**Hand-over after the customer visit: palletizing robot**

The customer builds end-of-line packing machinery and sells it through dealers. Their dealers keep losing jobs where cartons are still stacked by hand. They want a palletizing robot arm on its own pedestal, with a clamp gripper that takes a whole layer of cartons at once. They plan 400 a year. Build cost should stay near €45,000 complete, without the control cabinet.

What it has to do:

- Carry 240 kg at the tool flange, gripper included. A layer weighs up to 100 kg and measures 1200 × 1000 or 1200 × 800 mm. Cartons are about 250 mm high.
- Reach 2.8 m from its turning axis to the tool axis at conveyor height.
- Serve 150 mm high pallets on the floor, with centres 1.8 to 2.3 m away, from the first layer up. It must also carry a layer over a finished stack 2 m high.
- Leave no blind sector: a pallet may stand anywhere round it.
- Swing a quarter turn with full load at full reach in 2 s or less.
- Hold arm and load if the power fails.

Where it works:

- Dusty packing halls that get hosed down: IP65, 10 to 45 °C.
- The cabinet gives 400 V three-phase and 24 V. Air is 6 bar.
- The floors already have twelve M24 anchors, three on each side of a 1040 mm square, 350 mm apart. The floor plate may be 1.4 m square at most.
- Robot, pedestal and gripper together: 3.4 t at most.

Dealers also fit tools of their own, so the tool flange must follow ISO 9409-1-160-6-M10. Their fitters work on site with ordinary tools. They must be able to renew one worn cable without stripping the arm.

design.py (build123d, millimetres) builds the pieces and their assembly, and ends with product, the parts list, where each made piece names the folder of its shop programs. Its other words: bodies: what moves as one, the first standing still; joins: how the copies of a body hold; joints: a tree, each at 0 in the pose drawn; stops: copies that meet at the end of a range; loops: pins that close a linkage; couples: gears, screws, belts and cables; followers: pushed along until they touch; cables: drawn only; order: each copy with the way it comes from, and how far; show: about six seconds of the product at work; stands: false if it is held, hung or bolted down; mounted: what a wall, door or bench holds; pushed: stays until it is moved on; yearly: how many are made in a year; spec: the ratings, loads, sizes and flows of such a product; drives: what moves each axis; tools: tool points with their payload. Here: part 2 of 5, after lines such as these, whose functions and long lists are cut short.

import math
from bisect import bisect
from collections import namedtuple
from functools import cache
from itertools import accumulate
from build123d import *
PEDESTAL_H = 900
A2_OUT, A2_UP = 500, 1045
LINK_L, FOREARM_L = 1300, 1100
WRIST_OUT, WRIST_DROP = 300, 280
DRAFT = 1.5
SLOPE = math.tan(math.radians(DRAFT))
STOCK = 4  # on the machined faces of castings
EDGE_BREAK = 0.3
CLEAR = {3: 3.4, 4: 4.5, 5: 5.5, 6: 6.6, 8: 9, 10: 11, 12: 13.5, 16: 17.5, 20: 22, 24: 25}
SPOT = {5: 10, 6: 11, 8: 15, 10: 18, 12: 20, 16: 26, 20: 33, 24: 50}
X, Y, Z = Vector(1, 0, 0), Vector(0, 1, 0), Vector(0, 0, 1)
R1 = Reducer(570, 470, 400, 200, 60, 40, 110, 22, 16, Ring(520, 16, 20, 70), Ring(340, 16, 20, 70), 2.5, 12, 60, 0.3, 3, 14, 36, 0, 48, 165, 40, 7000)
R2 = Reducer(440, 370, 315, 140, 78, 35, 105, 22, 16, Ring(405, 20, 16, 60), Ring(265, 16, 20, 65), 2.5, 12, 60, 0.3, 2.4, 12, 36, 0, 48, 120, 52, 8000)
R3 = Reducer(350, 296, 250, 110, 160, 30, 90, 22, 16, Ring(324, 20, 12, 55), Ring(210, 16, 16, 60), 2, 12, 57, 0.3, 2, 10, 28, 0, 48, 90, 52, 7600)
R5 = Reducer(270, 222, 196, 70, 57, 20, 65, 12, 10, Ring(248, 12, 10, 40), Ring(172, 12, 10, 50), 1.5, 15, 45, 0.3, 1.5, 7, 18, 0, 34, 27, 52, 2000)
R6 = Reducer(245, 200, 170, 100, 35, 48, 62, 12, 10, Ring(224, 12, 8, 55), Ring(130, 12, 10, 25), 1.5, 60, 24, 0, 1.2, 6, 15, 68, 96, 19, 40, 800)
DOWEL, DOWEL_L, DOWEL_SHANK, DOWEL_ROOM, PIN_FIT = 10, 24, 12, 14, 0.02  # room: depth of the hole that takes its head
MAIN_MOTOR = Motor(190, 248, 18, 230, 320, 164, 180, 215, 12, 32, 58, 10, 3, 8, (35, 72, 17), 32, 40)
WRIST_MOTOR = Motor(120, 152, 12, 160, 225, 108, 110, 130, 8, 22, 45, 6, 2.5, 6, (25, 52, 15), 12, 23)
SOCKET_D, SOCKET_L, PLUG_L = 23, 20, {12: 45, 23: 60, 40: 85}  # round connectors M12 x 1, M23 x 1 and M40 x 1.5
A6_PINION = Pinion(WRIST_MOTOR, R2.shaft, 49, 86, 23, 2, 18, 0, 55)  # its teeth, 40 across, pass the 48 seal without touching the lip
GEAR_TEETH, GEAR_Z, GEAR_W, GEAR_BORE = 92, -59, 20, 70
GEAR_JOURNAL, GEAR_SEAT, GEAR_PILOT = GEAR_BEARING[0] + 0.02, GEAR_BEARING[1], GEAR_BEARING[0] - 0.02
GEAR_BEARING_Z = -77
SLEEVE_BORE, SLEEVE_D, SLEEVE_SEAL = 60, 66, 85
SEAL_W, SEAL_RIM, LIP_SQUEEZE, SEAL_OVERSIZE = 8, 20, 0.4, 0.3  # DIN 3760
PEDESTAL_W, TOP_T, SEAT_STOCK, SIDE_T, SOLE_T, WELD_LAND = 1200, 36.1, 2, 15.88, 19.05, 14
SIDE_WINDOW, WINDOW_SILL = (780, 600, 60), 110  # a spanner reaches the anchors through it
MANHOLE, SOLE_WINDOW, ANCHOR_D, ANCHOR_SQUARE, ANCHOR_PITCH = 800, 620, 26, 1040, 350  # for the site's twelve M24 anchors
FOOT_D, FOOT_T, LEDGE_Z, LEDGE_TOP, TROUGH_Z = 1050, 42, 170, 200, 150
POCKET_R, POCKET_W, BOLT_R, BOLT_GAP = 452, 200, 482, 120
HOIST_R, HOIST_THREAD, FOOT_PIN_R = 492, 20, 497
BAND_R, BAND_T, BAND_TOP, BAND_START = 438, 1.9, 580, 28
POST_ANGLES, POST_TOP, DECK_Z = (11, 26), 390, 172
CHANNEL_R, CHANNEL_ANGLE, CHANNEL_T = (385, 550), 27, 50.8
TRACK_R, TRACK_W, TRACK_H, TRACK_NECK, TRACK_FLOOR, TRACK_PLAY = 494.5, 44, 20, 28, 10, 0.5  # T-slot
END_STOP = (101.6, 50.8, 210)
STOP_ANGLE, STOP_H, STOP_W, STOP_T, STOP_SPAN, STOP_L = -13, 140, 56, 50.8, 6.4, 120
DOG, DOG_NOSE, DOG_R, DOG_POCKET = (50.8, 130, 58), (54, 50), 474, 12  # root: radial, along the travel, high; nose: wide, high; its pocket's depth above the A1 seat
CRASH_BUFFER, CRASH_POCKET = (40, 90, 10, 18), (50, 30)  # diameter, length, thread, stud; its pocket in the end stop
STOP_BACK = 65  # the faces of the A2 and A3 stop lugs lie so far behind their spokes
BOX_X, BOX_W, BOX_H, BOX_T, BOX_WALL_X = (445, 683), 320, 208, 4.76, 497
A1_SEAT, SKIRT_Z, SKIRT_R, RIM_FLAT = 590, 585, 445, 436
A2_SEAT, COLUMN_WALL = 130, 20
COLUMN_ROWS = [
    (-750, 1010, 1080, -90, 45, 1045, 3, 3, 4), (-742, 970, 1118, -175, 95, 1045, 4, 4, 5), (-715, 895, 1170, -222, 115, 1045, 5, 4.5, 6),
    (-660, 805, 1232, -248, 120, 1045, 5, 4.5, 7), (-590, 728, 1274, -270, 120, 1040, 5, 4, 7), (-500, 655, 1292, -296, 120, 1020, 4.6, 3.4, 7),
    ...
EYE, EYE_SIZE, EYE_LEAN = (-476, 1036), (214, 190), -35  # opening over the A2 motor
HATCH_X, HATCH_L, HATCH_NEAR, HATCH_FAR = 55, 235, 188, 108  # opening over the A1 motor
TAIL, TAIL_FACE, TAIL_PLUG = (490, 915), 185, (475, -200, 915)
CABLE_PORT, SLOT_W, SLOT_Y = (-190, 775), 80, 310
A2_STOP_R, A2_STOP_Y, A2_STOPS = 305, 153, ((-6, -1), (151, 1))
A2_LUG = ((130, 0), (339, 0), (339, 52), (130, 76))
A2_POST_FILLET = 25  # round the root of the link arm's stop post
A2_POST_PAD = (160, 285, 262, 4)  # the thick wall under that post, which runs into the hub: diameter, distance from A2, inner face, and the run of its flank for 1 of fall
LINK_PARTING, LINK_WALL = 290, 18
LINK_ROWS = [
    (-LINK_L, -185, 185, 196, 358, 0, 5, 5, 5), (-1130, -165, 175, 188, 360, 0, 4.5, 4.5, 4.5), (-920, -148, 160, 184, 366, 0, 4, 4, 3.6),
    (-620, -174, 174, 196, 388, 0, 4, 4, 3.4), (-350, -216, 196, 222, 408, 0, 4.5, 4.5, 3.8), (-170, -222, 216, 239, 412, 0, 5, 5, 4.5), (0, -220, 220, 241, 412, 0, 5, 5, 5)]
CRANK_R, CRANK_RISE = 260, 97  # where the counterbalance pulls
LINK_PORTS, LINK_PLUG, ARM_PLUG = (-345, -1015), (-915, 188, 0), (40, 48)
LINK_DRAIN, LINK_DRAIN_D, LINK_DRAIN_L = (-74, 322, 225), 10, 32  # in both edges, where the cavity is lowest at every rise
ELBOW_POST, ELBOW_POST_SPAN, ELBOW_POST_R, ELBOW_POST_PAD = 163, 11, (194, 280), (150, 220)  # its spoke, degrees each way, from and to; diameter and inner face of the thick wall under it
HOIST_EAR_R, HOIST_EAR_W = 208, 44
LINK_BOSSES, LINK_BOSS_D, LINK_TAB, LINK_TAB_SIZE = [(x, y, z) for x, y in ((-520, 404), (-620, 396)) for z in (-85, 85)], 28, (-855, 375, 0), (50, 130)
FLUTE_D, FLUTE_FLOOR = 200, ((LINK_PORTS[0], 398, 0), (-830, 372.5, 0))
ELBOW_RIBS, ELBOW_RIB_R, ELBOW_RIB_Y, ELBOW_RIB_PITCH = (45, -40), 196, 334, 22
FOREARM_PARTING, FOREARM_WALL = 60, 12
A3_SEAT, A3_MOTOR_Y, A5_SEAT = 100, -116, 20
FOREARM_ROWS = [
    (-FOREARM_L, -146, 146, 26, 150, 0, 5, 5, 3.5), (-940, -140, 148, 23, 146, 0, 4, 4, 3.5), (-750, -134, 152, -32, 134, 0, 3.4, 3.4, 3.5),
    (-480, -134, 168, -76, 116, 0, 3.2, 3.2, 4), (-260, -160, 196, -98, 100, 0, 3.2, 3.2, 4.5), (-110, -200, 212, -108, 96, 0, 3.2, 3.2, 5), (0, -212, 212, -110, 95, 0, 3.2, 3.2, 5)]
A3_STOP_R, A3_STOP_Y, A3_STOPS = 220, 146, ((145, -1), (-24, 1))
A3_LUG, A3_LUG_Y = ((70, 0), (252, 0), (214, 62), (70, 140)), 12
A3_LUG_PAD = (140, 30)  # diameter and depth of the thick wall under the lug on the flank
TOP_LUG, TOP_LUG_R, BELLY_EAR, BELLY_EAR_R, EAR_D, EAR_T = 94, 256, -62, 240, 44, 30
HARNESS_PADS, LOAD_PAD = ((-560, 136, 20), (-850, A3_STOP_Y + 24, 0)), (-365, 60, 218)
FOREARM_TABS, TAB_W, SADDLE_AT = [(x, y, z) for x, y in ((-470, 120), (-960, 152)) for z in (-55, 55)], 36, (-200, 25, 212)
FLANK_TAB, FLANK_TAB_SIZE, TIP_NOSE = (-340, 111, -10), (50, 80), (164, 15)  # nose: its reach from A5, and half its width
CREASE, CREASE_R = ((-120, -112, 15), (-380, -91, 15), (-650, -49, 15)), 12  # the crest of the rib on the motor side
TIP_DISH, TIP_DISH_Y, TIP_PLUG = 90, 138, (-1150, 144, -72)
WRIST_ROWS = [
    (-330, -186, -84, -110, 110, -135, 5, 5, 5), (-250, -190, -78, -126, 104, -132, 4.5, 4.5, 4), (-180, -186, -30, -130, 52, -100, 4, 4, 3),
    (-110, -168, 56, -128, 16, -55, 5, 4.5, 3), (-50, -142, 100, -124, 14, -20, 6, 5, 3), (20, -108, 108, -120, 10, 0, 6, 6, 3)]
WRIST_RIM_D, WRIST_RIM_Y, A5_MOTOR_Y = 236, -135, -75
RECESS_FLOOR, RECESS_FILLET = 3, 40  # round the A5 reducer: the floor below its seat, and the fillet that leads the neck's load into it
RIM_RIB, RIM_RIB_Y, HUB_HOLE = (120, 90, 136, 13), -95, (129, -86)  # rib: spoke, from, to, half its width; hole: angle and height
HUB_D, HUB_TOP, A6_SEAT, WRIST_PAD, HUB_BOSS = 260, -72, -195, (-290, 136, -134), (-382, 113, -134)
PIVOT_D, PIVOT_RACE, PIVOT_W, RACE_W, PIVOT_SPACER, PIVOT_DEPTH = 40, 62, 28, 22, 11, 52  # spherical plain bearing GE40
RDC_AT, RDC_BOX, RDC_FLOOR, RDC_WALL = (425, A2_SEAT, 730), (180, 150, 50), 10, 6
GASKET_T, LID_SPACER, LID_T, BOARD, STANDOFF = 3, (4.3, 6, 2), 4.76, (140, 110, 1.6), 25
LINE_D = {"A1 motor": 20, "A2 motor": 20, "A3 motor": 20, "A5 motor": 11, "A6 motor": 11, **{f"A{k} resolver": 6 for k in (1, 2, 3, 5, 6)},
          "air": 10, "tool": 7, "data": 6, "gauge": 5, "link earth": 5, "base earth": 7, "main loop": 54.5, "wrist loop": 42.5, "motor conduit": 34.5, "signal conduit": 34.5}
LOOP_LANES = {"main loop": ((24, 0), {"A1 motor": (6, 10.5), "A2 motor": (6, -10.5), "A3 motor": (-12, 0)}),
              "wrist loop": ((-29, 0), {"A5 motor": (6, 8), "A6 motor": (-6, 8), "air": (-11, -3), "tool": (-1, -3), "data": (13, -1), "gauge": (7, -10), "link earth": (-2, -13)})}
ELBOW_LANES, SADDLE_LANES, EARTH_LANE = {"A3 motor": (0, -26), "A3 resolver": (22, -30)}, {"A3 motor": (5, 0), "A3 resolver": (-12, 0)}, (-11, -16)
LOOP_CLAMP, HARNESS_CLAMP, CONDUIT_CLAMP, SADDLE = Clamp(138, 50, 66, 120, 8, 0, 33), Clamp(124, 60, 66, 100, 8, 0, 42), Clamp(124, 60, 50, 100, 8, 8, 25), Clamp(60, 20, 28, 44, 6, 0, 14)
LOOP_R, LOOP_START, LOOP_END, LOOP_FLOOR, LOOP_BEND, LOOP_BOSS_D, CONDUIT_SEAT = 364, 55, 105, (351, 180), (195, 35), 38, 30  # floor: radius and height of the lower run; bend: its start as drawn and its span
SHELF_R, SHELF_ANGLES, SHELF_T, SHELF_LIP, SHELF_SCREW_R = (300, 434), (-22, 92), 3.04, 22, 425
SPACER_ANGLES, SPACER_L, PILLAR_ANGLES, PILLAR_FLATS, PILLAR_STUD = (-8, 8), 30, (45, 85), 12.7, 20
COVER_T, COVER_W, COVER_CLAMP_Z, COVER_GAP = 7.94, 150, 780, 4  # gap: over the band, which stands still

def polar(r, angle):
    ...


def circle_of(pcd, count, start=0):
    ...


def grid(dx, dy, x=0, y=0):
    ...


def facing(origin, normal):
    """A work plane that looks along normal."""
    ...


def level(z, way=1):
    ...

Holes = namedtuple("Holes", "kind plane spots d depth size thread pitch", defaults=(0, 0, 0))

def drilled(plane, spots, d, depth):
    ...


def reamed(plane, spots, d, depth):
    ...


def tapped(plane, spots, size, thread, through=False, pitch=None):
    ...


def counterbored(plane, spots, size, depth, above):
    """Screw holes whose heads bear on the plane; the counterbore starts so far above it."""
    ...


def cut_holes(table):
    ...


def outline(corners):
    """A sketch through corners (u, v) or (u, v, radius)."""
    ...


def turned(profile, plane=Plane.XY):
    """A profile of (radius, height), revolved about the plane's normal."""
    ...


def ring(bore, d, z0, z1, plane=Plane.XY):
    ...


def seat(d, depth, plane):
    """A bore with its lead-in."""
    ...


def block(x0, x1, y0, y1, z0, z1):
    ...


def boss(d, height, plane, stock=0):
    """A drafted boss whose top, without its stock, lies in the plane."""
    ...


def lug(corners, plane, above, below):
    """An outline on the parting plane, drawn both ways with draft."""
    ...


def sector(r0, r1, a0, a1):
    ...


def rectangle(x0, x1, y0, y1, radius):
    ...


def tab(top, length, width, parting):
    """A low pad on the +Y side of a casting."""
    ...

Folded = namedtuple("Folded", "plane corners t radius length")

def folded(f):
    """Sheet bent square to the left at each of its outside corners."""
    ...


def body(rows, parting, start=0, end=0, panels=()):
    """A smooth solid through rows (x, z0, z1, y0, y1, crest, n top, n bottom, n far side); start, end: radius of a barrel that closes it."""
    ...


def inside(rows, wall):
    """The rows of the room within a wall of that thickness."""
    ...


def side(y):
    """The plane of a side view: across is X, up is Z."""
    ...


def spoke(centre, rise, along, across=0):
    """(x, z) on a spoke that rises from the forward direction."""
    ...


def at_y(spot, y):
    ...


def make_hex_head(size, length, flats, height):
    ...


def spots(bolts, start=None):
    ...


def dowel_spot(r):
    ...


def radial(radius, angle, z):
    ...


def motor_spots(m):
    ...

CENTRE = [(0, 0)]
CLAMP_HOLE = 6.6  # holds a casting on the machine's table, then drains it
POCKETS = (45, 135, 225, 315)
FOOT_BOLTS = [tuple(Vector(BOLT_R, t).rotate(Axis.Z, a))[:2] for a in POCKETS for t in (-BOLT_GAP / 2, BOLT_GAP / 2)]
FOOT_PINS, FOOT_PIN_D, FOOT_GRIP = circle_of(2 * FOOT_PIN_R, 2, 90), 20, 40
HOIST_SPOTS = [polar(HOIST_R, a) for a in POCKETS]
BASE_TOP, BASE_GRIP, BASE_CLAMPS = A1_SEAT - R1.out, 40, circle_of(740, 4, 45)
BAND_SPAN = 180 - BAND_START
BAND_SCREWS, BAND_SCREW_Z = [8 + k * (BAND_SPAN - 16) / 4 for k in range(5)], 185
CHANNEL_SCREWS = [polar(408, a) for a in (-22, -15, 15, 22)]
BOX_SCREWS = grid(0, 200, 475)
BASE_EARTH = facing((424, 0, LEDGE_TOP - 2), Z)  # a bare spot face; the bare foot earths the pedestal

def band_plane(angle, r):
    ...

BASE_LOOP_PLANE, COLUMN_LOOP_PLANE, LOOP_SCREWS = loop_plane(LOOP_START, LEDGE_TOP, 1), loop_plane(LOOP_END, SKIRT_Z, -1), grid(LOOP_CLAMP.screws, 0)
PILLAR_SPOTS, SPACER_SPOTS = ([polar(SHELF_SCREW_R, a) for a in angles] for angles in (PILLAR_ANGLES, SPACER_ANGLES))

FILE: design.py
BASE_HOLES = (counterbored(level(FOOT_GRIP), FOOT_BOLTS, 24, FOOT_GRIP, 3) + reamed(level(0, -1), [(x, -y) for x, y in FOOT_PINS], FOOT_PIN_D, 32)
              + [Holes("spot", level(FOOT_GRIP + 3), HOIST_SPOTS, SPOT[24], 3)] + tapped(level(FOOT_GRIP), HOIST_SPOTS, HOIST_THREAD, FOOT_GRIP, through=True)
              + tapped(BASE_LOOP_PLANE, LOOP_SCREWS, 8, 17) + tapped(level(LEDGE_TOP), PILLAR_SPOTS, 6, 13)
              + counterbored(level(BASE_TOP - BASE_GRIP, -1), spots(R1.out_ring), R1.out_ring.size, BASE_GRIP, 4) + reamed(level(BASE_TOP), dowel_spot(R1), DOWEL, DOWEL_SHANK)
              + tapped(level(POST_TOP), CHANNEL_SCREWS, 16, 32) + tapped(level(DECK_Z), BOX_SCREWS, 8, 18) + [Holes("spot", BASE_EARTH.offset(3), CENTRE, SPOT[20], 3)] + tapped(BASE_EARTH, CENTRE, 8, 18)
              + [h for start in (BAND_START, 180) for a in BAND_SCREWS for h in tapped(band_plane(start + a, BAND_R), CENTRE, 6, 13)])


@cache
def base_blank():
    r, top = FOOT_D / 2, BASE_TOP + STOCK
    with BuildPart() as part:
        add(turned([(0, -STOCK), (r, -STOCK), (r - 1.2, FOOT_T + 2, 5), (r - 25, FOOT_T + 8, 12), (BAND_R + 10, LEDGE_Z, 4), (BAND_R, LEDGE_Z), (BAND_R - 0.6, LEDGE_TOP, 4),
                    (412, LEDGE_TOP, 4), (408, TROUGH_Z, 10), (242, TROUGH_Z, 110), (222, top), (0, top)]))
        for a in POCKETS:
            pocket = outline(rectangle(POCKET_R, r + 60, -POCKET_W / 2, POCKET_W / 2, 30))
            extrude(level(FOOT_T) * Rot(0, 0, a) * pocket, LEDGE_Z - FOOT_T - 2, taper=-DRAFT, mode=Mode.SUBTRACT)
        for hand in (-1, 1):
            a0, a1 = (hand * a for a in POST_ANGLES)
            extrude(level(TROUGH_Z - 8) * outline([(*polar(radius, a), 14) for radius, a in ((376, a0), (435, a0), (435, a1), (376, a1))]), POST_TOP + STOCK - TROUGH_Z + 8, taper=DRAFT)
        extrude(level(10) * outline(rectangle(418, 504, -135, 135, 25)), DECK_Z - 10, taper=DRAFT)
        add(boss(LOOP_BOSS_D, LEDGE_TOP - TROUGH_Z + 5, BASE_LOOP_PLANE.shift_origin(BASE_LOOP_PLANE.from_local_coords(LOOP_SCREWS[1]))))
    return part.part


@cache
def base_room():
    """The hollow underside, with its core print"""
    roof = BASE_TOP - BASE_GRIP - 3
    with BuildPart() as part:
        add(turned([(0, -70), (468, -70), (472, -STOCK), (470, 30, 20), (426, TROUGH_Z - 22, 20), (220, TROUGH_Z - 22, 130), (199, roof, 11), (0, roof)]))
        extrude(level(24) * outline(rectangle(425, 484, -114, 114, 15)), DECK_Z - 50, taper=DRAFT)
        for a in POCKETS:
            extrude(level(-STOCK) * Rot(0, 0, a) * outline(rectangle(POCKET_R - 24, 560, -122, 122, 30)), LEDGE_Z, mode=Mode.SUBTRACT)
    return part.part


def make_base():
    with BuildPart() as part:
        add(base_blank())
        add([base_room(), ring(0, 1100, -10, 0), ring(0, 500, BASE_TOP, 500), ring(700, 900, POST_TOP, 400), seat(R1.pilot, 8, level(BASE_TOP))], mode=Mode.SUBTRACT)
        cut_holes(BASE_HOLES + drilled(level(TROUGH_Z), BASE_CLAMPS, CLAMP_HOLE, 24))
    return part.part


# ---------------------------------------------------------------- rotating column
A2 = (-A2_OUT, A2_UP)


def stop_lug(centre, rise, hand, corners, radius):
    """corners: along the spoke, and behind the lug's face."""
    return [(*spoke(centre, rise, along, hand * (across + STOP_BACK)), radius) for along, across in corners]


def pivot_pocket(plane):
    """Cast in where a pivot pin's bore is to be"""
    r = PIVOT_D / 2 - STOCK
    return turned([(0, 10), (r, 10), (r - 3, STOCK - PIVOT_DEPTH, 4), (0, STOCK - PIVOT_DEPTH)], plane)


def buffer_plane(centre, rise, hand, r, y, parting=0):
    """On the drafted face of a stop lug."""
    return facing(at_y(spoke(centre, rise, r, hand * (STOP_BACK + SLOPE * (y - parting))), y), at_y(spoke((0, 0), rise, 0, -hand), SLOPE))


def buffer_holes(planes):
    return [h for plane in planes for h in tapped(plane, CENTRE, 10, 22)]


A1_PLANE, A2_PLANE, TAIL_PLANE = level(A1_SEAT, -1), facing(at_y(A2, A2_SEAT), Y), facing(at_y(TAIL, TAIL_FACE), Y)
RDC_PLANE, COVER_PLANE = facing(RDC_AT, Y), facing((0, RIM_FLAT, SKIRT_Z + 13), Y)
RDC_SCREWS, COVER_SCREWS, DOG_SCREWS = grid(0, 44, -60), grid(120, 0), grid(0, 96, -DOG_R)
DOG_PLANE = A1_PLANE.offset(-DOG_POCKET)
A2_BUFFERS = [buffer_plane(A2, rise, hand, A2_STOP_R, A2_STOP_Y) for rise, hand in A2_STOPS]
# Water that comes in by the top opening runs off the floor into the gutter round the A1 reducer, and from its bottom out under the skirt
DRAIN_ANGLES, DRAIN_FALL, DRAIN_D, DRAIN_L = (225, 270, 315), 15, 12, 62
COLUMN_DRAINS = [h for a in DRAIN_ANGLES for h in drilled(
    facing((*polar(R1.body / 2 - 3, a), A1_SEAT + 29), Vector(polar(1, a)) - Z * math.tan(math.radians(DRAIN_FALL))).offset(DRAIN_L), CENTRE, DRAIN_D, DRAIN_L)]
COLUMN_HOLES = (tapped(A1_PLANE, spots(R1.case_ring), R1.case_ring.size, 35) + tapped(A2_PLANE, spots(R2.case_ring), R2.case_ring.size, 29) + tapped(DOG_PLANE, DOG_SCREWS, 16, 32)
                + tapped(TAIL_PLANE.offset(-PIVOT_DEPTH), CENTRE, 12, 22) + tapped(RDC_PLANE, RDC_SCREWS, 8, 18) + tapped(COVER_PLANE, COVER_SCREWS, 8, 18) + buffer_holes(A2_BUFFERS) + COLUMN_DRAINS
                + tapped(COLUMN_LOOP_PLANE, LOOP_SCREWS, 8, 17))
DOG_LUG, DOG_LUG_W = rectangle(-506, -390, SKIRT_Z - 30, SKIRT_Z + 64, 14), DOG[1] / 2 + 24
DOG_SEAT = rectangle(-530, 12 + DOG[0] / 2 - DOG_R, -DOG[1] / 2 - 0.1, DOG[1] / 2 + 0.1, 10)


def cable_slot():
    with BuildPart() as part:
        w, flare = SLOT_W / 2, 6
        extrude(level(400) * outline([(-w, SLOT_Y, 15), (w, SLOT_Y, 15), (w + flare, RIM_FLAT), (150, RIM_FLAT), (150, 470), (-150, 470), (-150, RIM_FLAT), (-w - flare, RIM_FLAT)]), 260)
    return part.part


@cache
def column_blank():
    with BuildPart() as part:
        add(turned([(0, SKIRT_Z), (SKIRT_R, SKIRT_Z), (SKIRT_R, SKIRT_Z + 27, 8), (420, 632, 30), (290, 650, 25), (262, 678, 25), (161, 689), (155, 696), (150, 721), (142, 729), (0, 740)]))
        add(boss(476, A2_SEAT, A2_PLANE, STOCK))
        add(boss(92, TAIL_FACE, TAIL_PLANE, STOCK))
        for rise, hand in A2_STOPS:
            add(lug(stop_lug(A2, rise, hand, A2_LUG, 12), side(0), 16, A2_STOP_Y + 24) - turned([(0, -6), (240, -6), (244, 80), (0, 80)], A2_PLANE))
        add(lug(DOG_LUG, side(0), DOG_LUG_W, DOG_LUG_W) - block(-600, 0, -100, 100, 0, SKIRT_Z))
        x = RDC_AT[0] + RDC_SCREWS[0][0]
        add(lug(rectangle(x - 24, x + 24, RDC_AT[2] - 46, RDC_AT[2] + 46, 20), side(0), 5, A2_SEAT + STOCK))
        add(body(COLUMN_ROWS, 0, panels=(12, 22)) - block(-900, 900, -900, 900, 0, SKIRT_Z + 15))
        funnel = turned([(0, 16), (36, 16), (84, 100), (0, 100)], facing(TAIL_PLUG, -Y))
        add([cable_slot(), pivot_pocket(TAIL_PLANE), funnel], mode=Mode.SUBTRACT)
    return part.part


@cache
def column_openings():
    """Over the A2 motor, over the A1 motor, in the tail, for the A2 reducer and for the cables; each runs on into its core print."""
    with BuildPart() as eye:
        for y, grow in ((-130, 4), (-420, -4)):
            with BuildSketch(facing(at_y(EYE, y), -Y)):
                Ellipse(EYE_SIZE[0] + grow, EYE_SIZE[1] + grow, rotation=EYE_LEAN)
        loft(ruled=True)
    with BuildPart() as hatch:
        with BuildSketch(facing((HATCH_X, 0, 900), Z)):
            with BuildLine():
                EllipticalCenterArc((0, 0), HATCH_L, HATCH_FAR, 0, arc_size=180)
                EllipticalCenterArc((0, 0), HATCH_L, HATCH_NEAR, 180, arc_size=180)
            make_face()
        extrude(amount=400)
        add(lug([(-300, 800), (400, 800), (400, 1030), (-300, 1270)], side(0), 250, 250), mode=Mode.INTERSECT)
    tail = turned([(0, -60), (37, -60), (37, 0), (43, 0), (40, 110), (0, 110)], facing(TAIL_PLUG, -Y))
    return [eye.part, hatch.part, tail, boss(R2.body - 18, 100, A2_PLANE.offset(50)), boss(84, 110, facing(at_y(CABLE_PORT, 180), Y))]


def skirt_relief():
    """Thins the skirt from below, between the A1 seat and the rim; a boss stays for the clamp of the A1 loop"""
    r = R1.flange / 2 + 1
    relief = turned([(r, SKIRT_Z - 10), (411, SKIRT_Z - 10), (409, SKIRT_Z + 20), (401, SKIRT_Z + 28), (r + 11, SKIRT_Z + 42), (r + 3, SKIRT_Z + 34)])
    return relief - ring(0, LOOP_BOSS_D, -60, 20).moved(COLUMN_LOOP_PLANE.location * Pos(LOOP_SCREWS[1]))


@cache
def column_room():
    with BuildPart() as part:
        add(body(inside(COLUMN_ROWS, COLUMN_WALL)[2:-2], 0, panels=(8, 18)))
        add([block(-900, 900, -900, 900, 0, 645), ring(0, 480, -45, 50, A2_PLANE), ring(0, 84, -94, 0, TAIL_PLANE), ring(0, 116, -18, 100, facing(TAIL_PLUG, -Y))], mode=Mode.SUBTRACT)
        bore = R1.body / 2
        add(turned([(0, SKIRT_Z - 10), (bore - STOCK, SKIRT_Z - 10), (bore - STOCK, A1_SEAT + 18), (bore + 5, A1_SEAT + 22), (bore + 5, 652), (bore + 1, 656), (133, 656), (130, 659), (130, 707), (125, 712), (0, 712)]))
        add(column_openings())
    return part.part


def make_column():
    with BuildPart() as part:
        add(column_blank())
        add([column_room(), skirt_relief()], mode=Mode.SUBTRACT)
        add([ring(0, R1.flange + 20, 0, 10, A1_PLANE), seat(R1.body, 24, A1_PLANE), ring(0, R2.flange + 16, 0, 60, A2_PLANE), seat(R2.body, 46, A2_PLANE),
             ring(0, 100, 0, 10, TAIL_PLANE), seat(PIVOT_D, PIVOT_DEPTH, TAIL_PLANE), ring(0, 200, 0, 10, RDC_PLANE)], mode=Mode.SUBTRACT)
        extrude(DOG_PLANE * outline(DOG_SEAT), DOG_POCKET + 10, mode=Mode.SUBTRACT)
        cut_holes(COLUMN_HOLES)
    return part.part


# ---------------------------------------------------------------- link arm
A3 = (-LINK_L, 0)
CRANK = spoke((0, 0), CRANK_RISE, CRANK_R)
LINK_HUBS = ((R2, facing((0, A2_SEAT + R2.out, 0), -Y), 35, 168), (R3, facing(at_y(A3, A3_SEAT + R3.out), -Y), 33, 134))  # reducer, face, grip of the screws, radius of the recess
CRANK_PLANE, LINK_PLUG_PLANE = facing(at_y(CRANK, A2_SEAT + R2.out), -Y), facing(LINK_PLUG, -Y)
RELIEF = 18
LINK_PADS, PAD_D, PAD_SCREWS = [Plane(pad, Z, Y) for pad in ((-215, 409, 0), (-1125, 357, 0))], 140, grid(CONDUIT_CLAMP.screws, 0)  # for the conduit clamps
EARTH_PLANE = facing(LINK_HUBS[0][1].origin + Y * LINK_HUBS[0][2], Y)
ELBOW_RIB_SPOTS = [(x, -z) for rise in ELBOW_RIBS for k in range(4) for x, z in [spoke(A3, rise, ELBOW_RIB_R, (k - 1.5) * ELBOW_RIB_PITCH)]]
HOIST_EAR = facing(at_y(spoke(A3, 0, HOIST_EAR_R - SLOPE * HOIST_EAR_W / 2), LINK_PARTING + HOIST_EAR_W / 2), Y * SLOPE - X)
LINK_DRAINS = [h for hand in (-1, 1) for h in drilled(facing((*LINK_DRAIN[:2], hand * LINK_DRAIN[2]), Z * hand), CENTRE, LINK_DRAIN_D, LINK_DRAIN_L)]
LINK_HOLES = ([h for r, plane, grip, _ in LINK_HUBS for h in counterbored(facing(plane.origin + Y * grip, Y), spots(r.out_ring), r.out_ring.size, grip, 4) + reamed(plane, dowel_spot(r), DOWEL, DOWEL_SHANK)]
              + [Holes("spot", EARTH_PLANE.offset(4), CENTRE, SPOT[16], 4)] + tapped(EARTH_PLANE, CENTRE, 8, LINK_HUBS[0][2] - RELIEF, through=True)
              + [h for plane in LINK_PADS for h in tapped(plane, PAD_SCREWS, 8, LINK_WALL - 2, through=True)]
              + [h for top in LINK_BOSSES for h in tapped(facing(top, Y), CENTRE, 8, 14)] + tapped(facing(LINK_TAB, Y), grid(0, 40), 6, 10) + tapped(facing(Y * ELBOW_RIB_Y, Y), ELBOW_RIB_SPOTS, 10, 20)
              + tapped(HOIST_EAR, CENTRE, 16, 30) + LINK_DRAINS
              + tapped(CRANK_PLANE.offset(-PIVOT_DEPTH), CENTRE, 12, 22) + [Holes("spot", LINK_PLUG_PLANE.offset(5), CENTRE, ARM_PLUG[1] + 2, 5), Holes("spot", LINK_PLUG_PLANE, CENTRE, ARM_PLUG[0], 18)])


def post(centre, rise, r0, r1, half):
    return [(*spoke(centre, rise, along, across), 10) for along, across in ((r0, -half), (r1, -half), (r1, half), (r0, half))]


def link_recesses():
    """The heads of the hub screws lie in them."""
    return [turned([(0, -grip - 3), (recess, -grip - 3, 12), (recess + 16, -200), (0, -200)], plane) for _, plane, grip, recess in LINK_HUBS]


@cache
def link_blank():
    parting = side(LINK_PARTING)
    with BuildPart() as part:
        add([boss(r.carrier + 10, LINK_PARTING - plane.origin.Y, plane, STOCK) for r, plane, _, _ in LINK_HUBS])
        ear = [(*spoke((0, 0), CRANK_RISE, along, across), radius) for along, across, radius in ((120, -190, 10), (CRANK_R + 58, -42, 56), (CRANK_R + 58, 48, 56), (120, 110, 10))]
        add(lug(ear, parting, 36, 18))
        add(boss(84, LINK_PARTING - CRANK_PLANE.origin.Y, CRANK_PLANE, STOCK))
        add(boss(72, 36, facing(at_y(CRANK, LINK_PARTING + 36), Y)))
        r0, r1 = ELBOW_POST_R
        add(lug([(*spoke(A3, ELBOW_POST + hand * ELBOW_POST_SPAN, r), 10) for r, hand in ((r0, -1), (r1, -1), (r1, 1), (r0, 1))], parting, LINK_PARTING - A3_STOP_Y + 20, 5))
        add(lug(post(A3, 0, 150, HOIST_EAR_R, HOIST_EAR_W / 2), parting, 5, HOIST_EAR_W))
        add([lug(post(A3, rise, 150, ELBOW_RIB_R + 14, 2 * ELBOW_RIB_PITCH + 5), parting, 5, ELBOW_RIB_Y - LINK_PARTING) for rise in ELBOW_RIBS])
        add([tab(LINK_TAB, *LINK_TAB_SIZE, LINK_PARTING), *(boss(LINK_BOSS_D, 24, facing(top, Y)) for top in LINK_BOSSES)])
        add(body(LINK_ROWS, LINK_PARTING, LINK_ROWS[0][2], LINK_ROWS[-1][2], (16, 26)))
        add(lug(post((0, 0), 0, A2_STOP_R - 36, A2_STOP_R + 36, 29), parting, LINK_PARTING - A2_STOP_Y + 17, 5))
        fillet(part.edges(Select.NEW), A2_POST_FILLET)
        reliefs = [turned([(0, -RELIEF), (r.pilot / 2 - 14, -RELIEF, 5), (r.pilot / 2 - 10, 10), (0, 10)], plane) for r, plane, _, _ in LINK_HUBS]
        start, end = (Vector(spot) + Y * FLUTE_D / 2 for spot in FLUTE_FLOOR)
        flute = ring(0, FLUTE_D, 0, (end - start).length, Plane(start, Z, end - start))
        add([*link_recesses(), *reliefs, pivot_pocket(CRANK_PLANE), flute], mode=Mode.SUBTRACT)
    return part.part


@cache
def link_openings():
    """The harness enters the arm by one and leaves it by the other"""
    with BuildPart() as part:
        for x in LINK_PORTS:
            with BuildSketch(facing((x, LINK_PARTING + 10, 0), Y)):
                SlotOverall(190, 112)
            extrude(amount=180, taper=2)
    return part.part.solids()


@cache
def link_room():
    with BuildPart() as part:
        add(body(inside(LINK_ROWS, LINK_WALL), LINK_PARTING, panels=(16, 14)))
        add([ring(0, 2 * recess + 84, -200, 60, plane) for _, plane, _, recess in LINK_HUBS], mode=Mode.SUBTRACT)
        d, y = ELBOW_POST_PAD
        add(boss(d, 50, facing(at_y(spoke(A3, ELBOW_POST, A3_STOP_R + 10), y), Y)), mode=Mode.SUBTRACT)
        d, along, y, run = A2_POST_PAD
        add(turned([(0, 0), (d / 2, 0), (d / 2 + 50 * run, -50), (0, -50)], facing((-along, y, 0), Y)), mode=Mode.SUBTRACT)
        add(link_openings())
    return part.part


def make_link_arm():
    with BuildPart() as part:
        add(link_blank())
        add(link_room(), mode=Mode.SUBTRACT)
        hubs = [cut for r, plane, _, _ in LINK_HUBS for cut in (ring(0, r.carrier + 16, 0, 10, plane), seat(r.pilot, 8, plane))]
        add([*hubs, *(ring(0, PAD_D, 0, 10, plane) for plane in LINK_PADS), ring(0, 90, 0, 10, CRANK_PLANE), seat(PIVOT_D, PIVOT_DEPTH, CRANK_PLANE)], mode=Mode.SUBTRACT)
        cut_holes(LINK_HOLES)
    return part.part


# ---------------------------------------------------------------- forearm
A5 = (-FOREARM_L, 0)
A3_PLANE, A3_MOTOR_PLANE, A5_PLANE = facing((0, A3_SEAT, 0), Y), facing((0, A3_MOTOR_Y, 0), -Y), facing(at_y(A5, A5_SEAT), -Y)
FOREARM_SEATS = (R3.flange + 8, A3_PLANE), (MAIN_MOTOR.corner + 10, A3_MOTOR_PLANE), (R5.flange + 6, A5_PLANE)
A3_BUFFERS = [buffer_plane((0, 0), rise, hand, A3_STOP_R, A3_STOP_Y, FOREARM_PARTING) for rise, hand in A3_STOPS]
PAD_PLANES = [Plane(pad, Z, Y) for pad in HARNESS_PADS]
TIP_CLAMP, TIP_PLANE, TIP_PLUG_PLANE = spoke(A5, -100, 162), facing(at_y(A5, TIP_DISH_Y), Y), facing(TIP_PLUG, Y)
SADDLE_PLANE, SADDLE_SCREWS = facing(Vector(SADDLE_AT) - Z * SLOPE * (FOREARM_PARTING - SADDLE_AT[1]), Z - Y * SLOPE), grid(SADDLE.screws, 0)
FOREARM_CLAMPS = [spoke((0, 0), TOP_LUG, TOP_LUG_R), spoke((0, 0), BELLY_EAR, BELLY_EAR_R), TIP_CLAMP]
FOREARM_CLAMP_HOLES = drilled(side(FOREARM_PARTING - EAR_T / 2), FOREARM_CLAMPS, CLAMP_HOLE, EAR_T + 2)
FLANK_LUG = spoke((0, 0), A3_STOPS[1][0], A3_STOP_R - 20, STOP_BACK + 30)
FOREARM_HOLES = (tapped(A3_PLANE, spots(R3.case_ring), R3.case_ring.size, 28) + tapped(A3_MOTOR_PLANE, motor_spots(MAIN_MOTOR), MAIN_MOTOR.screw, 26)
                 + tapped(A5_PLANE, spots(R5.case_ring), R5.case_ring.size, 23) + [h for plane in PAD_PLANES for h in tapped(plane, PAD_SCREWS, 8, 17)]
                 + tapped(facing(LOAD_PAD, Z), grid(0, 40), 10, 20) + tapped(SADDLE_PLANE, SADDLE_SCREWS, 6, 15) + buffer_holes(A3_BUFFERS))


def harness_pad(x, z, y=FOREARM_PARTING):
    """Its outline at y, which the draft narrows."""
    less = SLOPE * (y - FOREARM_PARTING)
    return rectangle(x - 36 + less, x + 36 - less, z - 68 + less, z + 68 - less, 12 - less)

@cache
def forearm_blank():
    parting = side(FOREARM_PARTING)
    with BuildPart() as part:
        for d, plane in FOREARM_SEATS:
            add(boss(d, abs(plane.origin.Y - FOREARM_PARTING), plane, STOCK))
        for rise, hand in A3_STOPS:
            stop = lug(stop_lug((0, 0), rise, hand, A3_LUG, 6), parting, FOREARM_PARTING - A3_LUG_Y, A3_STOP_Y + 24 - FOREARM_PARTING)
            add(stop - turned([(0, -8), (186, -8), (190, 80), (0, 80)], A3_PLANE))
        add([lug(harness_pad(x, z), parting, 5, y + STOCK - FOREARM_PARTING) for x, y, z in HARNESS_PADS])
        add(lug(rectangle(LOAD_PAD[0] - 32, LOAD_PAD[0] + 32, 100, LOAD_PAD[2], 8), parting, 38, 36))
        (x, z), r = FOREARM_CLAMPS[1], EAR_D / 2
        for ear in (post(A5, -100, 120, 178, r), post((0, 0), TOP_LUG, 150, TOP_LUG_R + r, r), [(-300, -120), (x, z - r + 2), (x, -120)]):
            add(lug(ear, parting, EAR_T / 2, EAR_T / 2))
        add(turned([(0, -EAR_T / 2), (r - 0.5, -EAR_T / 2), (r, 0), (r - 0.5, EAR_T / 2), (0, EAR_T / 2)], facing((x, FOREARM_PARTING, z), Y)))
        add([tab(FLANK_TAB, *FLANK_TAB_SIZE, FOREARM_PARTING), *(tab(top, TAB_W, TAB_W, FOREARM_PARTING) for top in FOREARM_TABS)])
        add(lug(post(A5, 0, 120, *TIP_NOSE), parting, 5, EAR_T))
        x, y, z = SADDLE_AT
        add(lug(rectangle(x - SADDLE.length / 2 - 10, x + SADDLE.length / 2 + 10, 100, z, 8), parting, FOREARM_PARTING - y + SADDLE.width / 2 + 3, 5))
        spine = Edge.make_three_point_arc(*(Vector(spot) + Y * CREASE_R for spot in CREASE))
        with BuildSketch(Plane(spine @ 0, Z, spine % 0)):
            Circle(CREASE_R)
        sweep(path=spine)
        add(body(FOREARM_ROWS, FOREARM_PARTING, FOREARM_ROWS[0][2], FOREARM_ROWS[-1][2], (16, 22)))
        add(turned([(0, 0), (TIP_DISH / 2, 0, 6), (TIP_DISH / 2 + 3, 30), (0, 30)], TIP_PLANE), mode=Mode.SUBTRACT)
    return part.part


@cache
def forearm_openings():
    return [boss(d - 20, 105, plane.offset(50)) for d, plane in ((R3.body, A3_PLANE), (MAIN_MOTOR.pilot, A3_MOTOR_PLANE), (R5.body, A5_PLANE))]


@cache
def forearm_room():
    rows = inside(FOREARM_ROWS, FOREARM_WALL)
    with BuildPart() as part:
        add(body(rows, FOREARM_PARTING, rows[0][2], rows[-1][2], (16, 22)))
        add([ring(0, 420, -42, 20, A3_PLANE), ring(0, 256, -40, 20, A3_MOTOR_PLANE), ring(0, 284, -36, 20, A5_PLANE), ring(0, TIP_DISH + 2 * FOREARM_WALL, -FOREARM_WALL, 20, TIP_PLANE)], mode=Mode.SUBTRACT)
        add(ring(0, A3_LUG_PAD[0], -A3_LUG_PAD[1], 20, facing(at_y(FLANK_LUG, A3_SEAT), Y)), mode=Mode.SUBTRACT)
        add(forearm_openings())
    return part.part


def make_forearm():
    with BuildPart() as part:
        add(forearm_blank())
        add(forearm_room(), mode=Mode.SUBTRACT)
        add([ring(0, R3.flange + 14, 0, 10, A3_PLANE), seat(R3.body, 43, A3_PLANE), ring(0, MAIN_MOTOR.corner + 16, 0, 10, A3_MOTOR_PLANE), seat(MAIN_MOTOR.pilot, 6, A3_MOTOR_PLANE),
             ring(0, R5.flange + 12, 0, 10, A5_PLANE), seat(R5.body, 37, A5_PLANE), *(ring(0, 160, 0, 10, plane) for plane in PAD_PLANES)], mode=Mode.SUBTRACT)
        add([ring(0, ARM_PLUG[1] + 2, 0, 10, TIP_PLUG_PLANE), ring(0, ARM_PLUG[0], -2 * FOREARM_WALL, 0, TIP_PLUG_PLANE)], mode=Mode.SUBTRACT)
        cut_holes(FOREARM_CLAMP_HOLES + FOREARM_HOLES)
    return part.part


# ---------------------------------------------------------------- wrist housing
GEAR_CENTRES = A6_PINION.module * (A6_PINION.teeth + GEAR_TEETH) / 2
WRIST_PLANE, A5_MOTOR_PLANE = facing((0, A5_SEAT - R5.out, 0), Y), facing((0, A5_MOTOR_Y, 0), -Y)
A6_PLANE, HUB_PLANE, A6_MOTOR_PLANE = facing((-WRIST_OUT, 0, A6_SEAT), -Z), facing((-WRIST_OUT, 0, HUB_TOP), Z), facing((-WRIST_OUT, -GEAR_CENTRES, HUB_TOP), Z)
WRIST_PAD_PLANE = facing(WRIST_PAD, Y)
WRIST_GRIP, WELL_D, GEAR_ROOM, PINION_WAY, PINION_WAY_D = WRIST_PLANE.origin.Y - A5_MOTOR_Y, 198, 66, 94, A6_PINION.sleeve + 4
FILLER = [(-78, 0)]  # fills and vents the A6 gear room
HUB_FLAT = rectangle(-WRIST_OUT - 145, -WRIST_OUT + 66, -190, 145, 10)
WRIST_HOLES = (drilled(A5_MOTOR_PLANE, spots(R5.out_ring), CLEAR[R5.out_ring.size], WRIST_GRIP) + tapped(A5_MOTOR_PLANE, circle_of(WRIST_MOTOR.pcd, 4, 30), WRIST_MOTOR.screw, 20)
               + reamed(WRIST_PLANE, dowel_spot(R5), DOWEL, DOWEL_SHANK) + tapped(WRIST_PAD_PLANE, PAD_SCREWS, 8, 20) + tapped(A6_PLANE, spots(R6.case_ring), R6.case_ring.size, 17)
               + tapped(A6_MOTOR_PLANE, motor_spots(WRIST_MOTOR), WRIST_MOTOR.screw, 20) + tapped(HUB_PLANE, FILLER, 10, 18, through=True, pitch=1) + tapped(facing(HUB_BOSS, Y), CENTRE, 6, 12)
               + tapped(Plane(Pos(-WRIST_OUT, 0) * radial(HUB_D / 2, *HUB_HOLE).location), CENTRE, 5, 10))


@cache
def wrist_blank():
    top, bottom, x = HUB_TOP + 2 * STOCK, A6_SEAT - 1.4 * STOCK, -WRIST_OUT
    with BuildPart() as part:
        add(body(WRIST_ROWS, 0))
        add(ring(0, HUB_D, -200, 20, HUB_PLANE) & lug([(x - 200, bottom), (x + 200, bottom), (x + 200, top), (x - 200, top)], side(0), 140, 140))
        add(lug([(x - 70, top - 0.5, 8), (x + 70, top - 0.5, 8), (x + 62, -184, 50), (x - 62, -184, 50)], side(0), GEAR_CENTRES + 64, 5))
        add(lug(rectangle(WRIST_PAD[0] - 69, WRIST_PAD[0] + 69, WRIST_PAD[2] - 37, WRIST_PAD[2] + 37, 12), side(0), 5, WRIST_PAD[1] + STOCK))
        add([boss(20, 30, facing(HUB_BOSS, Y)), lug(post((0, 0), *RIM_RIB), side(0), -RIM_RIB_Y, 5)])
        r = WRIST_RIM_D / 2
        add(turned([(0, 0), (r + 4, 0), (r, -WRIST_RIM_Y, 6), (0, -WRIST_RIM_Y)], side(0)))
        add(turned([(0, STOCK), (WELL_D / 2 + 5, STOCK, 4), (WELL_D / 2 + 9, 80), (0, 80)], A5_MOTOR_PLANE), mode=Mode.SUBTRACT)
    return part.part


def wrist_core():
    """Leaves room for the A5 reducer and the forearm's tip. The rim's rib ends level with the floor, to pass under the zeroing cartridge."""
    parting, (angle, _, tip, half) = -WRIST_PLANE.origin.Y, RIM_RIB
    recess = turned([(0, STOCK), (R5.carrier / 2 + 2, STOCK), (R5.carrier / 2 + 6, -RECESS_FLOOR), (149, -RECESS_FLOOR, RECESS_FILLET), (152, parting), (149, 130), (0, 130)], WRIST_PLANE)
    return recess + lug(post((0, 0), angle, R5.carrier / 2 + 10, tip + 8, half + 5), side(0), parting + RECESS_FLOOR, 5)


def gear_core():
    """Gear room, oil pocket above it and bore for the sleeve"""
    r, floor = R6.body / 2 - STOCK, STOCK - GEAR_ROOM
    pocket = turned([(62, 0), (r - 2, 0), (r - 5, -106, 8), (65, -106, 8)], A6_PLANE) - ring(0, 160, -200, 0, A6_MOTOR_PLANE)
    return turned([(0, 60), (r, 60), (r, floor), (32, floor), (32, -180), (0, -180)], A6_PLANE) + pocket + ring(0, 38, STOCK - PINION_WAY, 57, A6_MOTOR_PLANE)


@cache
def neck_core():
    """Hollows the neck from below"""
    with BuildPart() as part:
        add(body(inside(WRIST_ROWS, FOREARM_WALL)[1:-1], -30))
        add([ring(0, HUB_D - 14, -300, 20, A6_PLANE), ring(0, 156, -200, 100, A6_MOTOR_PLANE), ring(0, WRIST_RIM_D, -200, 200, WRIST_PLANE), ring(0, 326, -15, 200, WRIST_PLANE)], mode=Mode.SUBTRACT)
        add(boss(60, 110, facing((-140, -70, -250), -Z)))
    return part.part


def make_wrist_housing():
    with BuildPart() as part:
        add(wrist_blank())
        for hollow in (wrist_core(), gear_core(), neck_core()):
            add(hollow, mode=Mode.SUBTRACT)
        extrude(level(HUB_TOP) * outline(HUB_FLAT), 40, mode=Mode.SUBTRACT)
        add([ring(0, R5.carrier + 14, 0, 10, WRIST_PLANE), seat(R5.pilot, 7, WRIST_PLANE), ring(0, WELL_D, 0, 10, A5_MOTOR_PLANE), seat(WRIST_MOTOR.pilot, 5, A5_MOTOR_PLANE),
             ring(0, 44, -40, 0, A5_MOTOR_PLANE), ring(0, 170, 0, 10, WRIST_PAD_PLANE)], mode=Mode.SUBTRACT)
        add([ring(0, HUB_D + 6, 0, 20, A6_PLANE), seat(R6.body, GEAR_ROOM, A6_PLANE), ring(0, GEAR_SEAT, GEAR_BEARING_Z, 0, A6_PLANE), ring(0, 92, GEAR_BEARING_Z - 2, 0, A6_PLANE),
             ring(0, 74, -70, 0, HUB_PLANE), seat(SLEEVE_SEAL, SEAL_W, HUB_PLANE), seat(WRIST_MOTOR.pilot, 5, A6_MOTOR_PLANE),
             ring(0, A6_PINION.sleeve + SEAL_RIM, -10 - SEAL_W, 0, A6_MOTOR_PLANE), ring(0, PINION_WAY_D, -PINION_WAY, 0, A6_MOTOR_PLANE)], mode=Mode.SUBTRACT)
        cut_holes(WRIST_HOLES)
    return part.part


# ---------------------------------------------------------------- pedestal; z = 0 is the robot's mounting face
FOOT_PIN_L, FOOT_PIN_SEAT = 50, 20
TOP_HOLES = tapped(level(0), FOOT_BOLTS, 24, TOP_T, through=True) + reamed(level(0), FOOT_PINS, FOOT_PIN_D, FOOT_PIN_SEAT)
SIDE_W, SIDE_H = PEDESTAL_W - 2 * WELD_LAND - SIDE_T, PEDESTAL_H - TOP_T - SOLE_T
ROBOT_SEAT, TOP_CLAMPS = FOOT_D + 10, drilled(level(SEAT_STOCK), grid(1000, 1000), CLAMP_HOLE, TOP_T + SEAT_STOCK)


def top_outline():
    with BuildSketch() as sketch:
        RectangleRounded(PEDESTAL_W, PEDESTAL_W, 12)
        Circle(MANHOLE / 2, mode=Mode.SUBTRACT)
    return sketch.sketch


def make_pedestal_top():
    """The robot's seat is faced, tapped and reamed after welding."""
    with BuildPart() as part:
        extrude(level(-TOP_T) * top_outline(), TOP_T + SEAT_STOCK)
        add(ring(0, ROBOT_SEAT, 0, SEAT_STOCK), mode=Mode.SUBTRACT)
        cut_holes(TOP_CLAMPS + TOP_HOLES)
    return part.part


def side_outline():
    with BuildSketch() as sketch:
        Rectangle(SIDE_W, SIDE_H, align=Align.MIN)
        with Locations(((SIDE_W + SIDE_T) / 2, WINDOW_SILL + SIDE_WINDOW[1] / 2)):
            RectangleRounded(*SIDE_WINDOW, mode=Mode.SUBTRACT)
    return sketch.sketch


def make_pedestal_side():
    with BuildPart() as part:
        extrude(side_outline(), SIDE_T)
        chamfer(part.faces().filter_by(Axis.Z).edges(), EDGE_BREAK)
    return part.part


def sole_outline():
    with BuildSketch() as sketch:
        RectangleRounded(PEDESTAL_W, PEDESTAL_W, 12)
        Circle(SOLE_WINDOW / 2, mode=Mode.SUBTRACT)
        with PolarLocations(ANCHOR_SQUARE / 2, 4), GridLocations(0, ANCHOR_PITCH, 1, 3):
            Circle(ANCHOR_D / 2, mode=Mode.SUBTRACT)
    return sketch.sketch


def make_pedestal_sole():
    with BuildPart() as part:
        extrude(sole_outline(), SOLE_T)
        chamfer(part.faces().filter_by(Axis.Z).edges(), EDGE_BREAK)
    return part.part


# ---------------------------------------------------------------- band and A1 stop
BAND_GAP = 0.2  # degrees


def make_band():
    """Half of the guard round the harness loop."""
    with BuildPart() as part:
        extrude(level(LEDGE_Z + 1) * sector(BAND_R, BAND_R + BAND_T, 0, BAND_SPAN - BAND_GAP), BAND_TOP - LEDGE_Z - 1, dir=Z)
        chamfer([e for e in part.edges() if e.length > BAND_T + 1], EDGE_BREAK)
        cut_holes([h for a in BAND_SCREWS for h in drilled(band_plane(a, BAND_R + 4), CENTRE, 7, 8)])
    return part.part


@cache
def make_button_screw(size, length):
    with BuildPart() as part:
        r, high = 0.875 * size, 0.55 * size  # ISO 7380
        add(turned([(0, -length), (size / 2, -length), (size / 2, 0), (r, 0), (r, 0.45), (0.6 * r, high, 2), (0, high)]))
        with BuildSketch(level(high)):
            RegularPolygon((size - 2) / 2, 6, major_radius=False)
        extrude(amount=-2, mode=Mode.SUBTRACT)
    return part.part


TRACK_Z = POST_TOP + TRACK_FLOOR
# The buffer and the friction of the tipping stop halt A1 from full speed, with full load and reach, without the brake.
END_STOP_Z, END_STOP_SCREWS = TRACK_Z + CRASH_POCKET[0] / 2, grid(0, 75)
CHANNEL_ENDS = [Plane((*polar(TRACK_R, hand * CHANNEL_ANGLE), END_STOP_Z), Z, polar(1, hand * (CHANNEL_ANGLE + 90))) for hand in (1, -1)]
CHANNEL_HOLES = (counterbored(level(POST_TOP + 32), CHANNEL_SCREWS, 16, 32, CHANNEL_T - 32) + [h for plane in CHANNEL_ENDS for h in tapped(plane, END_STOP_SCREWS, 16, 33)]
                 + tapped(level(POST_TOP + CHANNEL_T), SPACER_SPOTS, 6, 13))


def buffer_bay(hand):
    """Room for a buffer at either end of the track."""
    r, free = CRASH_POCKET[0] / 2, CRASH_BUFFER[1] - CRASH_POCKET[1] + 4
    return Rot(0, 0, hand * CHANNEL_ANGLE) * outline(rectangle(TRACK_R - r, TRACK_R + r, *sorted((-hand * free, hand * 20)), 10))


def track(width, span):
    return sector(TRACK_R - width / 2, TRACK_R + width / 2, -span, span)


def make_stop_channel():
    """Curved T-slot whose lips keep the trailing stop from tipping."""
    with BuildPart() as part:
        extrude(level(POST_TOP) * sector(*CHANNEL_R, -CHANNEL_ANGLE, CHANNEL_ANGLE), CHANNEL_T, dir=Z)
        chamfer(part.faces().filter_by(Axis.Z).edges(), EDGE_BREAK)
        for width, high in ((TRACK_W, TRACK_H), (TRACK_NECK, CHANNEL_T)):
            extrude(level(TRACK_Z) * track(width, CHANNEL_ANGLE + 2), high, dir=Z, mode=Mode.SUBTRACT)
        for hand in (-1, 1):
            extrude(level(TRACK_Z) * buffer_bay(hand), CHANNEL_T, dir=Z, mode=Mode.SUBTRACT)
        cut_holes(CHANNEL_HOLES)
    return part.part


END_STOP_TOP, CRASH_SEAT = 30, level(CRASH_POCKET[1], -1)
END_STOP_HOLES = drilled(level(END_STOP[1]), END_STOP_SCREWS, CLEAR[16], END_STOP[1]) + tapped(CRASH_SEAT, CENTRE, CRASH_BUFFER[2], END_STOP[1] - CRASH_POCKET[1], through=True)


def make_end_stop():
    """Closes either end of the channel; x runs up."""
    with BuildPart() as part:
        add(block(END_STOP_TOP - END_STOP[2], END_STOP_TOP, -END_STOP[0] / 2, END_STOP[0] / 2, 0, END_STOP[1]))
        add(ring(0, CRASH_POCKET[0], 0, CRASH_POCKET[1]), mode=Mode.SUBTRACT)
        cut_holes(END_STOP_HOLES)
    return part.part


STOP_PLANE = Plane((TRACK_R + TRACK_W / 2 + TRACK_PLAY - STOP_T, 0, 0), Y, X)
STOP_FOOT, STOP_NECK = (TRACK_W - 2 * TRACK_PLAY, TRACK_H - TRACK_PLAY), (TRACK_NECK - 2 * TRACK_PLAY, 42)


def stop_outline():
    half = [(STOP_L / 2, 0), (STOP_L / 2, 50), (STOP_W / 2, 50, 12), (STOP_W / 2, STOP_H, 6)]
    return outline(half + [(-u, *rest) for u, *rest in half[::-1]])


def make_trailing_stop():
    """The dog pushes it along the channel, so that A1 turns 187 degrees each way before it meets a buffer."""
    with BuildPart() as part:
        extrude(STOP_PLANE * stop_outline(), STOP_T)
        split(bisect_by=level(STOP_NECK[1]))
        for width, high in (STOP_FOOT, STOP_NECK):
            extrude(track(width, STOP_SPAN), high, dir=Z)
    return part.part


DOG_GRIP, DOG_SIDE = DOG[2] - 17, Plane((-DOG[0] / 2, 0, 0), Y, X)
DOG_HOLES = counterbored(level(DOG_GRIP), [(0, y) for _, y in DOG_SCREWS], 16, DOG_GRIP, DOG[2] - DOG_GRIP)


def dog_outline(stock=0):
    half = [(DOG[1] / 2 + stock, -stock), (DOG[1] / 2 + stock, DOG[2]), (DOG_NOSE[0] / 2, DOG[2], 6), (DOG_NOSE[0] / 2, DOG[2] + DOG_NOSE[1])]
    return outline(half + [(-u, *rest) for u, *rest in half[::-1]])


def make_stop_dog():
    """The ends of its pocket in the column take the blow; its nose overlaps the trailing stop by 46."""
    with BuildPart() as part:
        extrude(DOG_SIDE * dog_outline(), DOG[0])
        cut_holes(DOG_HOLES)
    return part.part


# ---------------------------------------------------------------- connector box
# Tray, hood and back wall are welded tight. The panel closes the hood's window on a gasket, whose squeeze spacers stop at a third; threadlocker seals its screws and the earth stud.
BOX_TOP, BOX_BEND, TRAY_CORNER = DECK_Z + BOX_H, 5, 6  # the tray's corners clear the hood's bend
TRAY = Folded(facing((BOX_X[0], 0, 0), X), [(-BOX_W / 2, BOX_TOP), (-BOX_W / 2, DECK_Z), (BOX_W / 2, DECK_Z), (BOX_W / 2, BOX_TOP)], BOX_T, BOX_BEND, BOX_X[1] - BOX_X[0] - BOX_T)
HOOD = Folded(side(BOX_W / 2), [(BOX_X[1], DECK_Z), (BOX_X[1], BOX_TOP + BOX_T), (BOX_WALL_X - 5, BOX_TOP + BOX_T)], BOX_T, BOX_BEND, BOX_W)
HOOD_FACE, BOX_WALL = facing((BOX_X[1], 0, DECK_Z + BOX_H / 2), X), facing((BOX_WALL_X, 0, 0), X)
PANEL, PANEL_SIZE, PANEL_RIM = HOOD_FACE.offset(LID_SPACER[2] + BOX_T), (312, 196), 21
PANEL_SCREWS = [(x, y) for x in (-146, -49, 49, 146) for y in (-88, 88)] + grid(292, 0)
TRAY_HOLES, HOOD_HOLES = drilled(level(DECK_Z, -1), BOX_SCREWS, CLEAR[8], BOX_T), tapped(HOOD_FACE, PANEL_SCREWS, 4, BOX_T, through=True)
POWER_AT, POWER_CUTOUT, POWER_SCREWS = ((-55, 30), (-55, -45)), (112, 35), grid(130, 32)  # heavy-duty connectors, size 24 B: for A1 and A2, and for A3, A5 and A6
DATA_AT, AIR_AT, EARTH_AT, BULKHEAD_D = (50, 30), (110, 30), (110, -55), 20
POWER_SPOTS = [(x + u, y + v) for x, y in POWER_AT for u, v in POWER_SCREWS]
PANEL_HOLES = drilled(level(0), PANEL_SCREWS, CLEAR[4], BOX_T) + tapped(level(0), POWER_SPOTS, 4, BOX_T, through=True)
# On each side of the panel, which is bare there, a contact washer and a nut lock the earth stud, and a second nut holds a lead's lug.
EARTH_STUD_L, CONTACT_WASHER, EARTH_NUT = 50, (8.2, 18, 1.4), (8, 13, 6.8)
CABLE_GLANDS, CABLE_GLAND_NUT, CABLE_GLAND_L = {"main loop": (-48, 252), "wrist loop": (32, 298)}, (63, 68, 6), (14, 38)  # EN 62444, M63 x 1.5; its length inside and outside


def panel_outline(inset=0):
    with BuildSketch() as sketch:
        RectangleRounded(PANEL_SIZE[0] - 2 * inset, PANEL_SIZE[1] - 2 * inset, 8)
    return sketch.sketch


def make_connector_tray():
    with BuildPart() as part:
        add(folded(TRAY))
        fillet(part.edges().filter_by(Axis.Y).group_by(Axis.Z)[-1].group_by(Axis.X)[-1], TRAY_CORNER)
        cut_holes(TRAY_HOLES)
    return part.part


def make_connector_hood():
    with BuildPart() as part:
        add(folded(HOOD))
        extrude(HOOD_FACE * panel_outline(PANEL_RIM), -BOX_T, mode=Mode.SUBTRACT)
        window = [e for wire in part.faces().sort_by(Axis.X)[-1].inner_wires() for e in wire.edges()]
        ends = part.faces().filter_by(Axis.Y) + [part.faces().sort_by(axis)[0] for axis in (Axis.X, Axis.Z)]
        chamfer([e for e in ends.edges() if e.length > BOX_T + 1] + window, EDGE_BREAK)
        cut_holes(HOOD_HOLES)
    return part.part


def make_connector_wall():
    """Closes the box toward the robot; the tray's screws stay outside it"""
    half, floor = BOX_W / 2 - BOX_T, DECK_Z + BOX_T
    with BuildPart() as part:
        extrude(outline([(-half, floor, BOX_BEND), (half, floor, BOX_BEND), (half, BOX_TOP), (-half, BOX_TOP)]), BOX_T)
        cut_holes(drilled(level(BOX_T), CABLE_GLANDS.values(), CABLE_GLAND_NUT[0] + 0.5, BOX_T))
    return part.part


def make_connector_gasket():
    with BuildPart() as part:
        extrude(panel_outline() - panel_outline(PANEL_RIM), GASKET_T)
        cut_holes(drilled(level(GASKET_T), PANEL_SCREWS, LID_SPACER[1], GASKET_T))
    return part.part


def panel_blank():
    with BuildSketch() as sketch:
        add(panel_outline())
        with Locations(POWER_AT):
            RectangleRounded(*POWER_CUTOUT, 3, mode=Mode.SUBTRACT)
        for spot, d in ((DATA_AT, BULKHEAD_D + 0.5), (AIR_AT, BULKHEAD_D + 0.5), (EARTH_AT, CLEAR[8])):
            with Locations(spot):
                Circle(d / 2, mode=Mode.SUBTRACT)
    return sketch.sketch


def make_connector_panel():
    with BuildPart() as part:
        extrude(panel_blank(), -BOX_T)
        chamfer(part.faces().filter_by(Axis.Z).edges(), EDGE_BREAK)
        cut_holes(PANEL_HOLES)
    return part.part


def make_cable_gland(loop):
    """Its cap squeezes a rubber insert with one hole for each line; an O-ring seals it on the wall"""
    (d, flats, high), (inner, outer) = CABLE_GLAND_NUT, CABLE_GLAND_L
    lines = {**LOOP_LANES[loop][1], **({"base earth": EARTH_LANE} if loop == "wrist loop" else {})}
    with BuildPart() as part:
        add([make_hex_head(d, inner, flats, high), make_hex_head(d, 10, flats, 14).moved(Pos(0, 0, high + 10)), turned([(0, 0), (d / 2, 0), (d / 2, outer, 6), (0, outer)])])
        cut_holes([h for line, lane in lines.items() for h in drilled(level(outer), [lane], LINE_D[line], inner + outer)])
    return part.part


def make_power_connector():
    with BuildPart() as part:
        with BuildSketch():
            RectangleRounded(140, 43, 5)
        extrude(amount=5)
        with BuildSketch():
            RectangleRounded(118, 43, 5)
        extrude(amount=29)
        add([block(-52, 52, -16, 16, -24, 0), block(-50, 50, 21, 30, 14, 22)])
        add(block(-54, 54, -17, 17, 20, 29), mode=Mode.SUBTRACT)
        cut_holes(drilled(level(5), POWER_SCREWS, CLEAR[4], 5))
    return part.part


def make_stud(size, length):
    with BuildPart() as part:
        add(ring(0, size, -length, 0))
    return part.part


def make_bulkhead():
    with BuildPart() as part:
        add(make_hex_head(BULKHEAD_D, 18, 27, 6))
        add(ring(0, SOCKET_D, 6, 28))
    return part.part


# ---------------------------------------------------------------- harness fittings
SHELF_Z = POST_TOP + CHANNEL_T + SPACER_L
SHELF_TOP, PILLAR_L, SHELF_BEND = SHELF_Z + SHELF_T, SHELF_Z - LEDGE_TOP, 5
PILLAR_HOLES = [h for plane in (level(0, -1), level(PILLAR_L)) for h in tapped(plane, CENTRE, 6, 13)]


def make_loop_shelf():
    """The upper run of the A1 loop glides on it; both ends are bent down."""
    outer = SHELF_BEND + SHELF_T
    with BuildPart() as part:
        extrude(level(SHELF_Z) * sector(*SHELF_R, *SHELF_ANGLES), SHELF_T, dir=Z)
        for angle, hand, r in zip(SHELF_ANGLES, (-1, 1), SHELF_R[::-1]):
            end = Plane((*polar(r, angle), SHELF_TOP - outer), polar(hand, angle + 90), polar(hand, angle))
            with BuildSketch(end):
                add([sector(SHELF_BEND, outer, 0, 90), outline([(SHELF_BEND, 0), (outer, 0), (outer, outer - SHELF_LIP), (SHELF_BEND, outer - SHELF_LIP)])])
            extrude(amount=SHELF_R[1] - SHELF_R[0], dir=end.z_dir)
        cut_holes(drilled(level(SHELF_TOP), SPACER_SPOTS + PILLAR_SPOTS, 7, SHELF_T))
    return part.part


def make_shelf_pillar():
    with BuildPart() as part:
        with BuildSketch():
            RegularPolygon(PILLAR_FLATS / 2, 6, major_radius=False)
        extrude(amount=PILLAR_L)
        cut_holes(PILLAR_HOLES)
    return part.part


COVER_FACE, WRIST_BRACKET_FACE = side(RIM_FLAT + COVER_T), side(WRIST_PAD[1] + COVER_T)
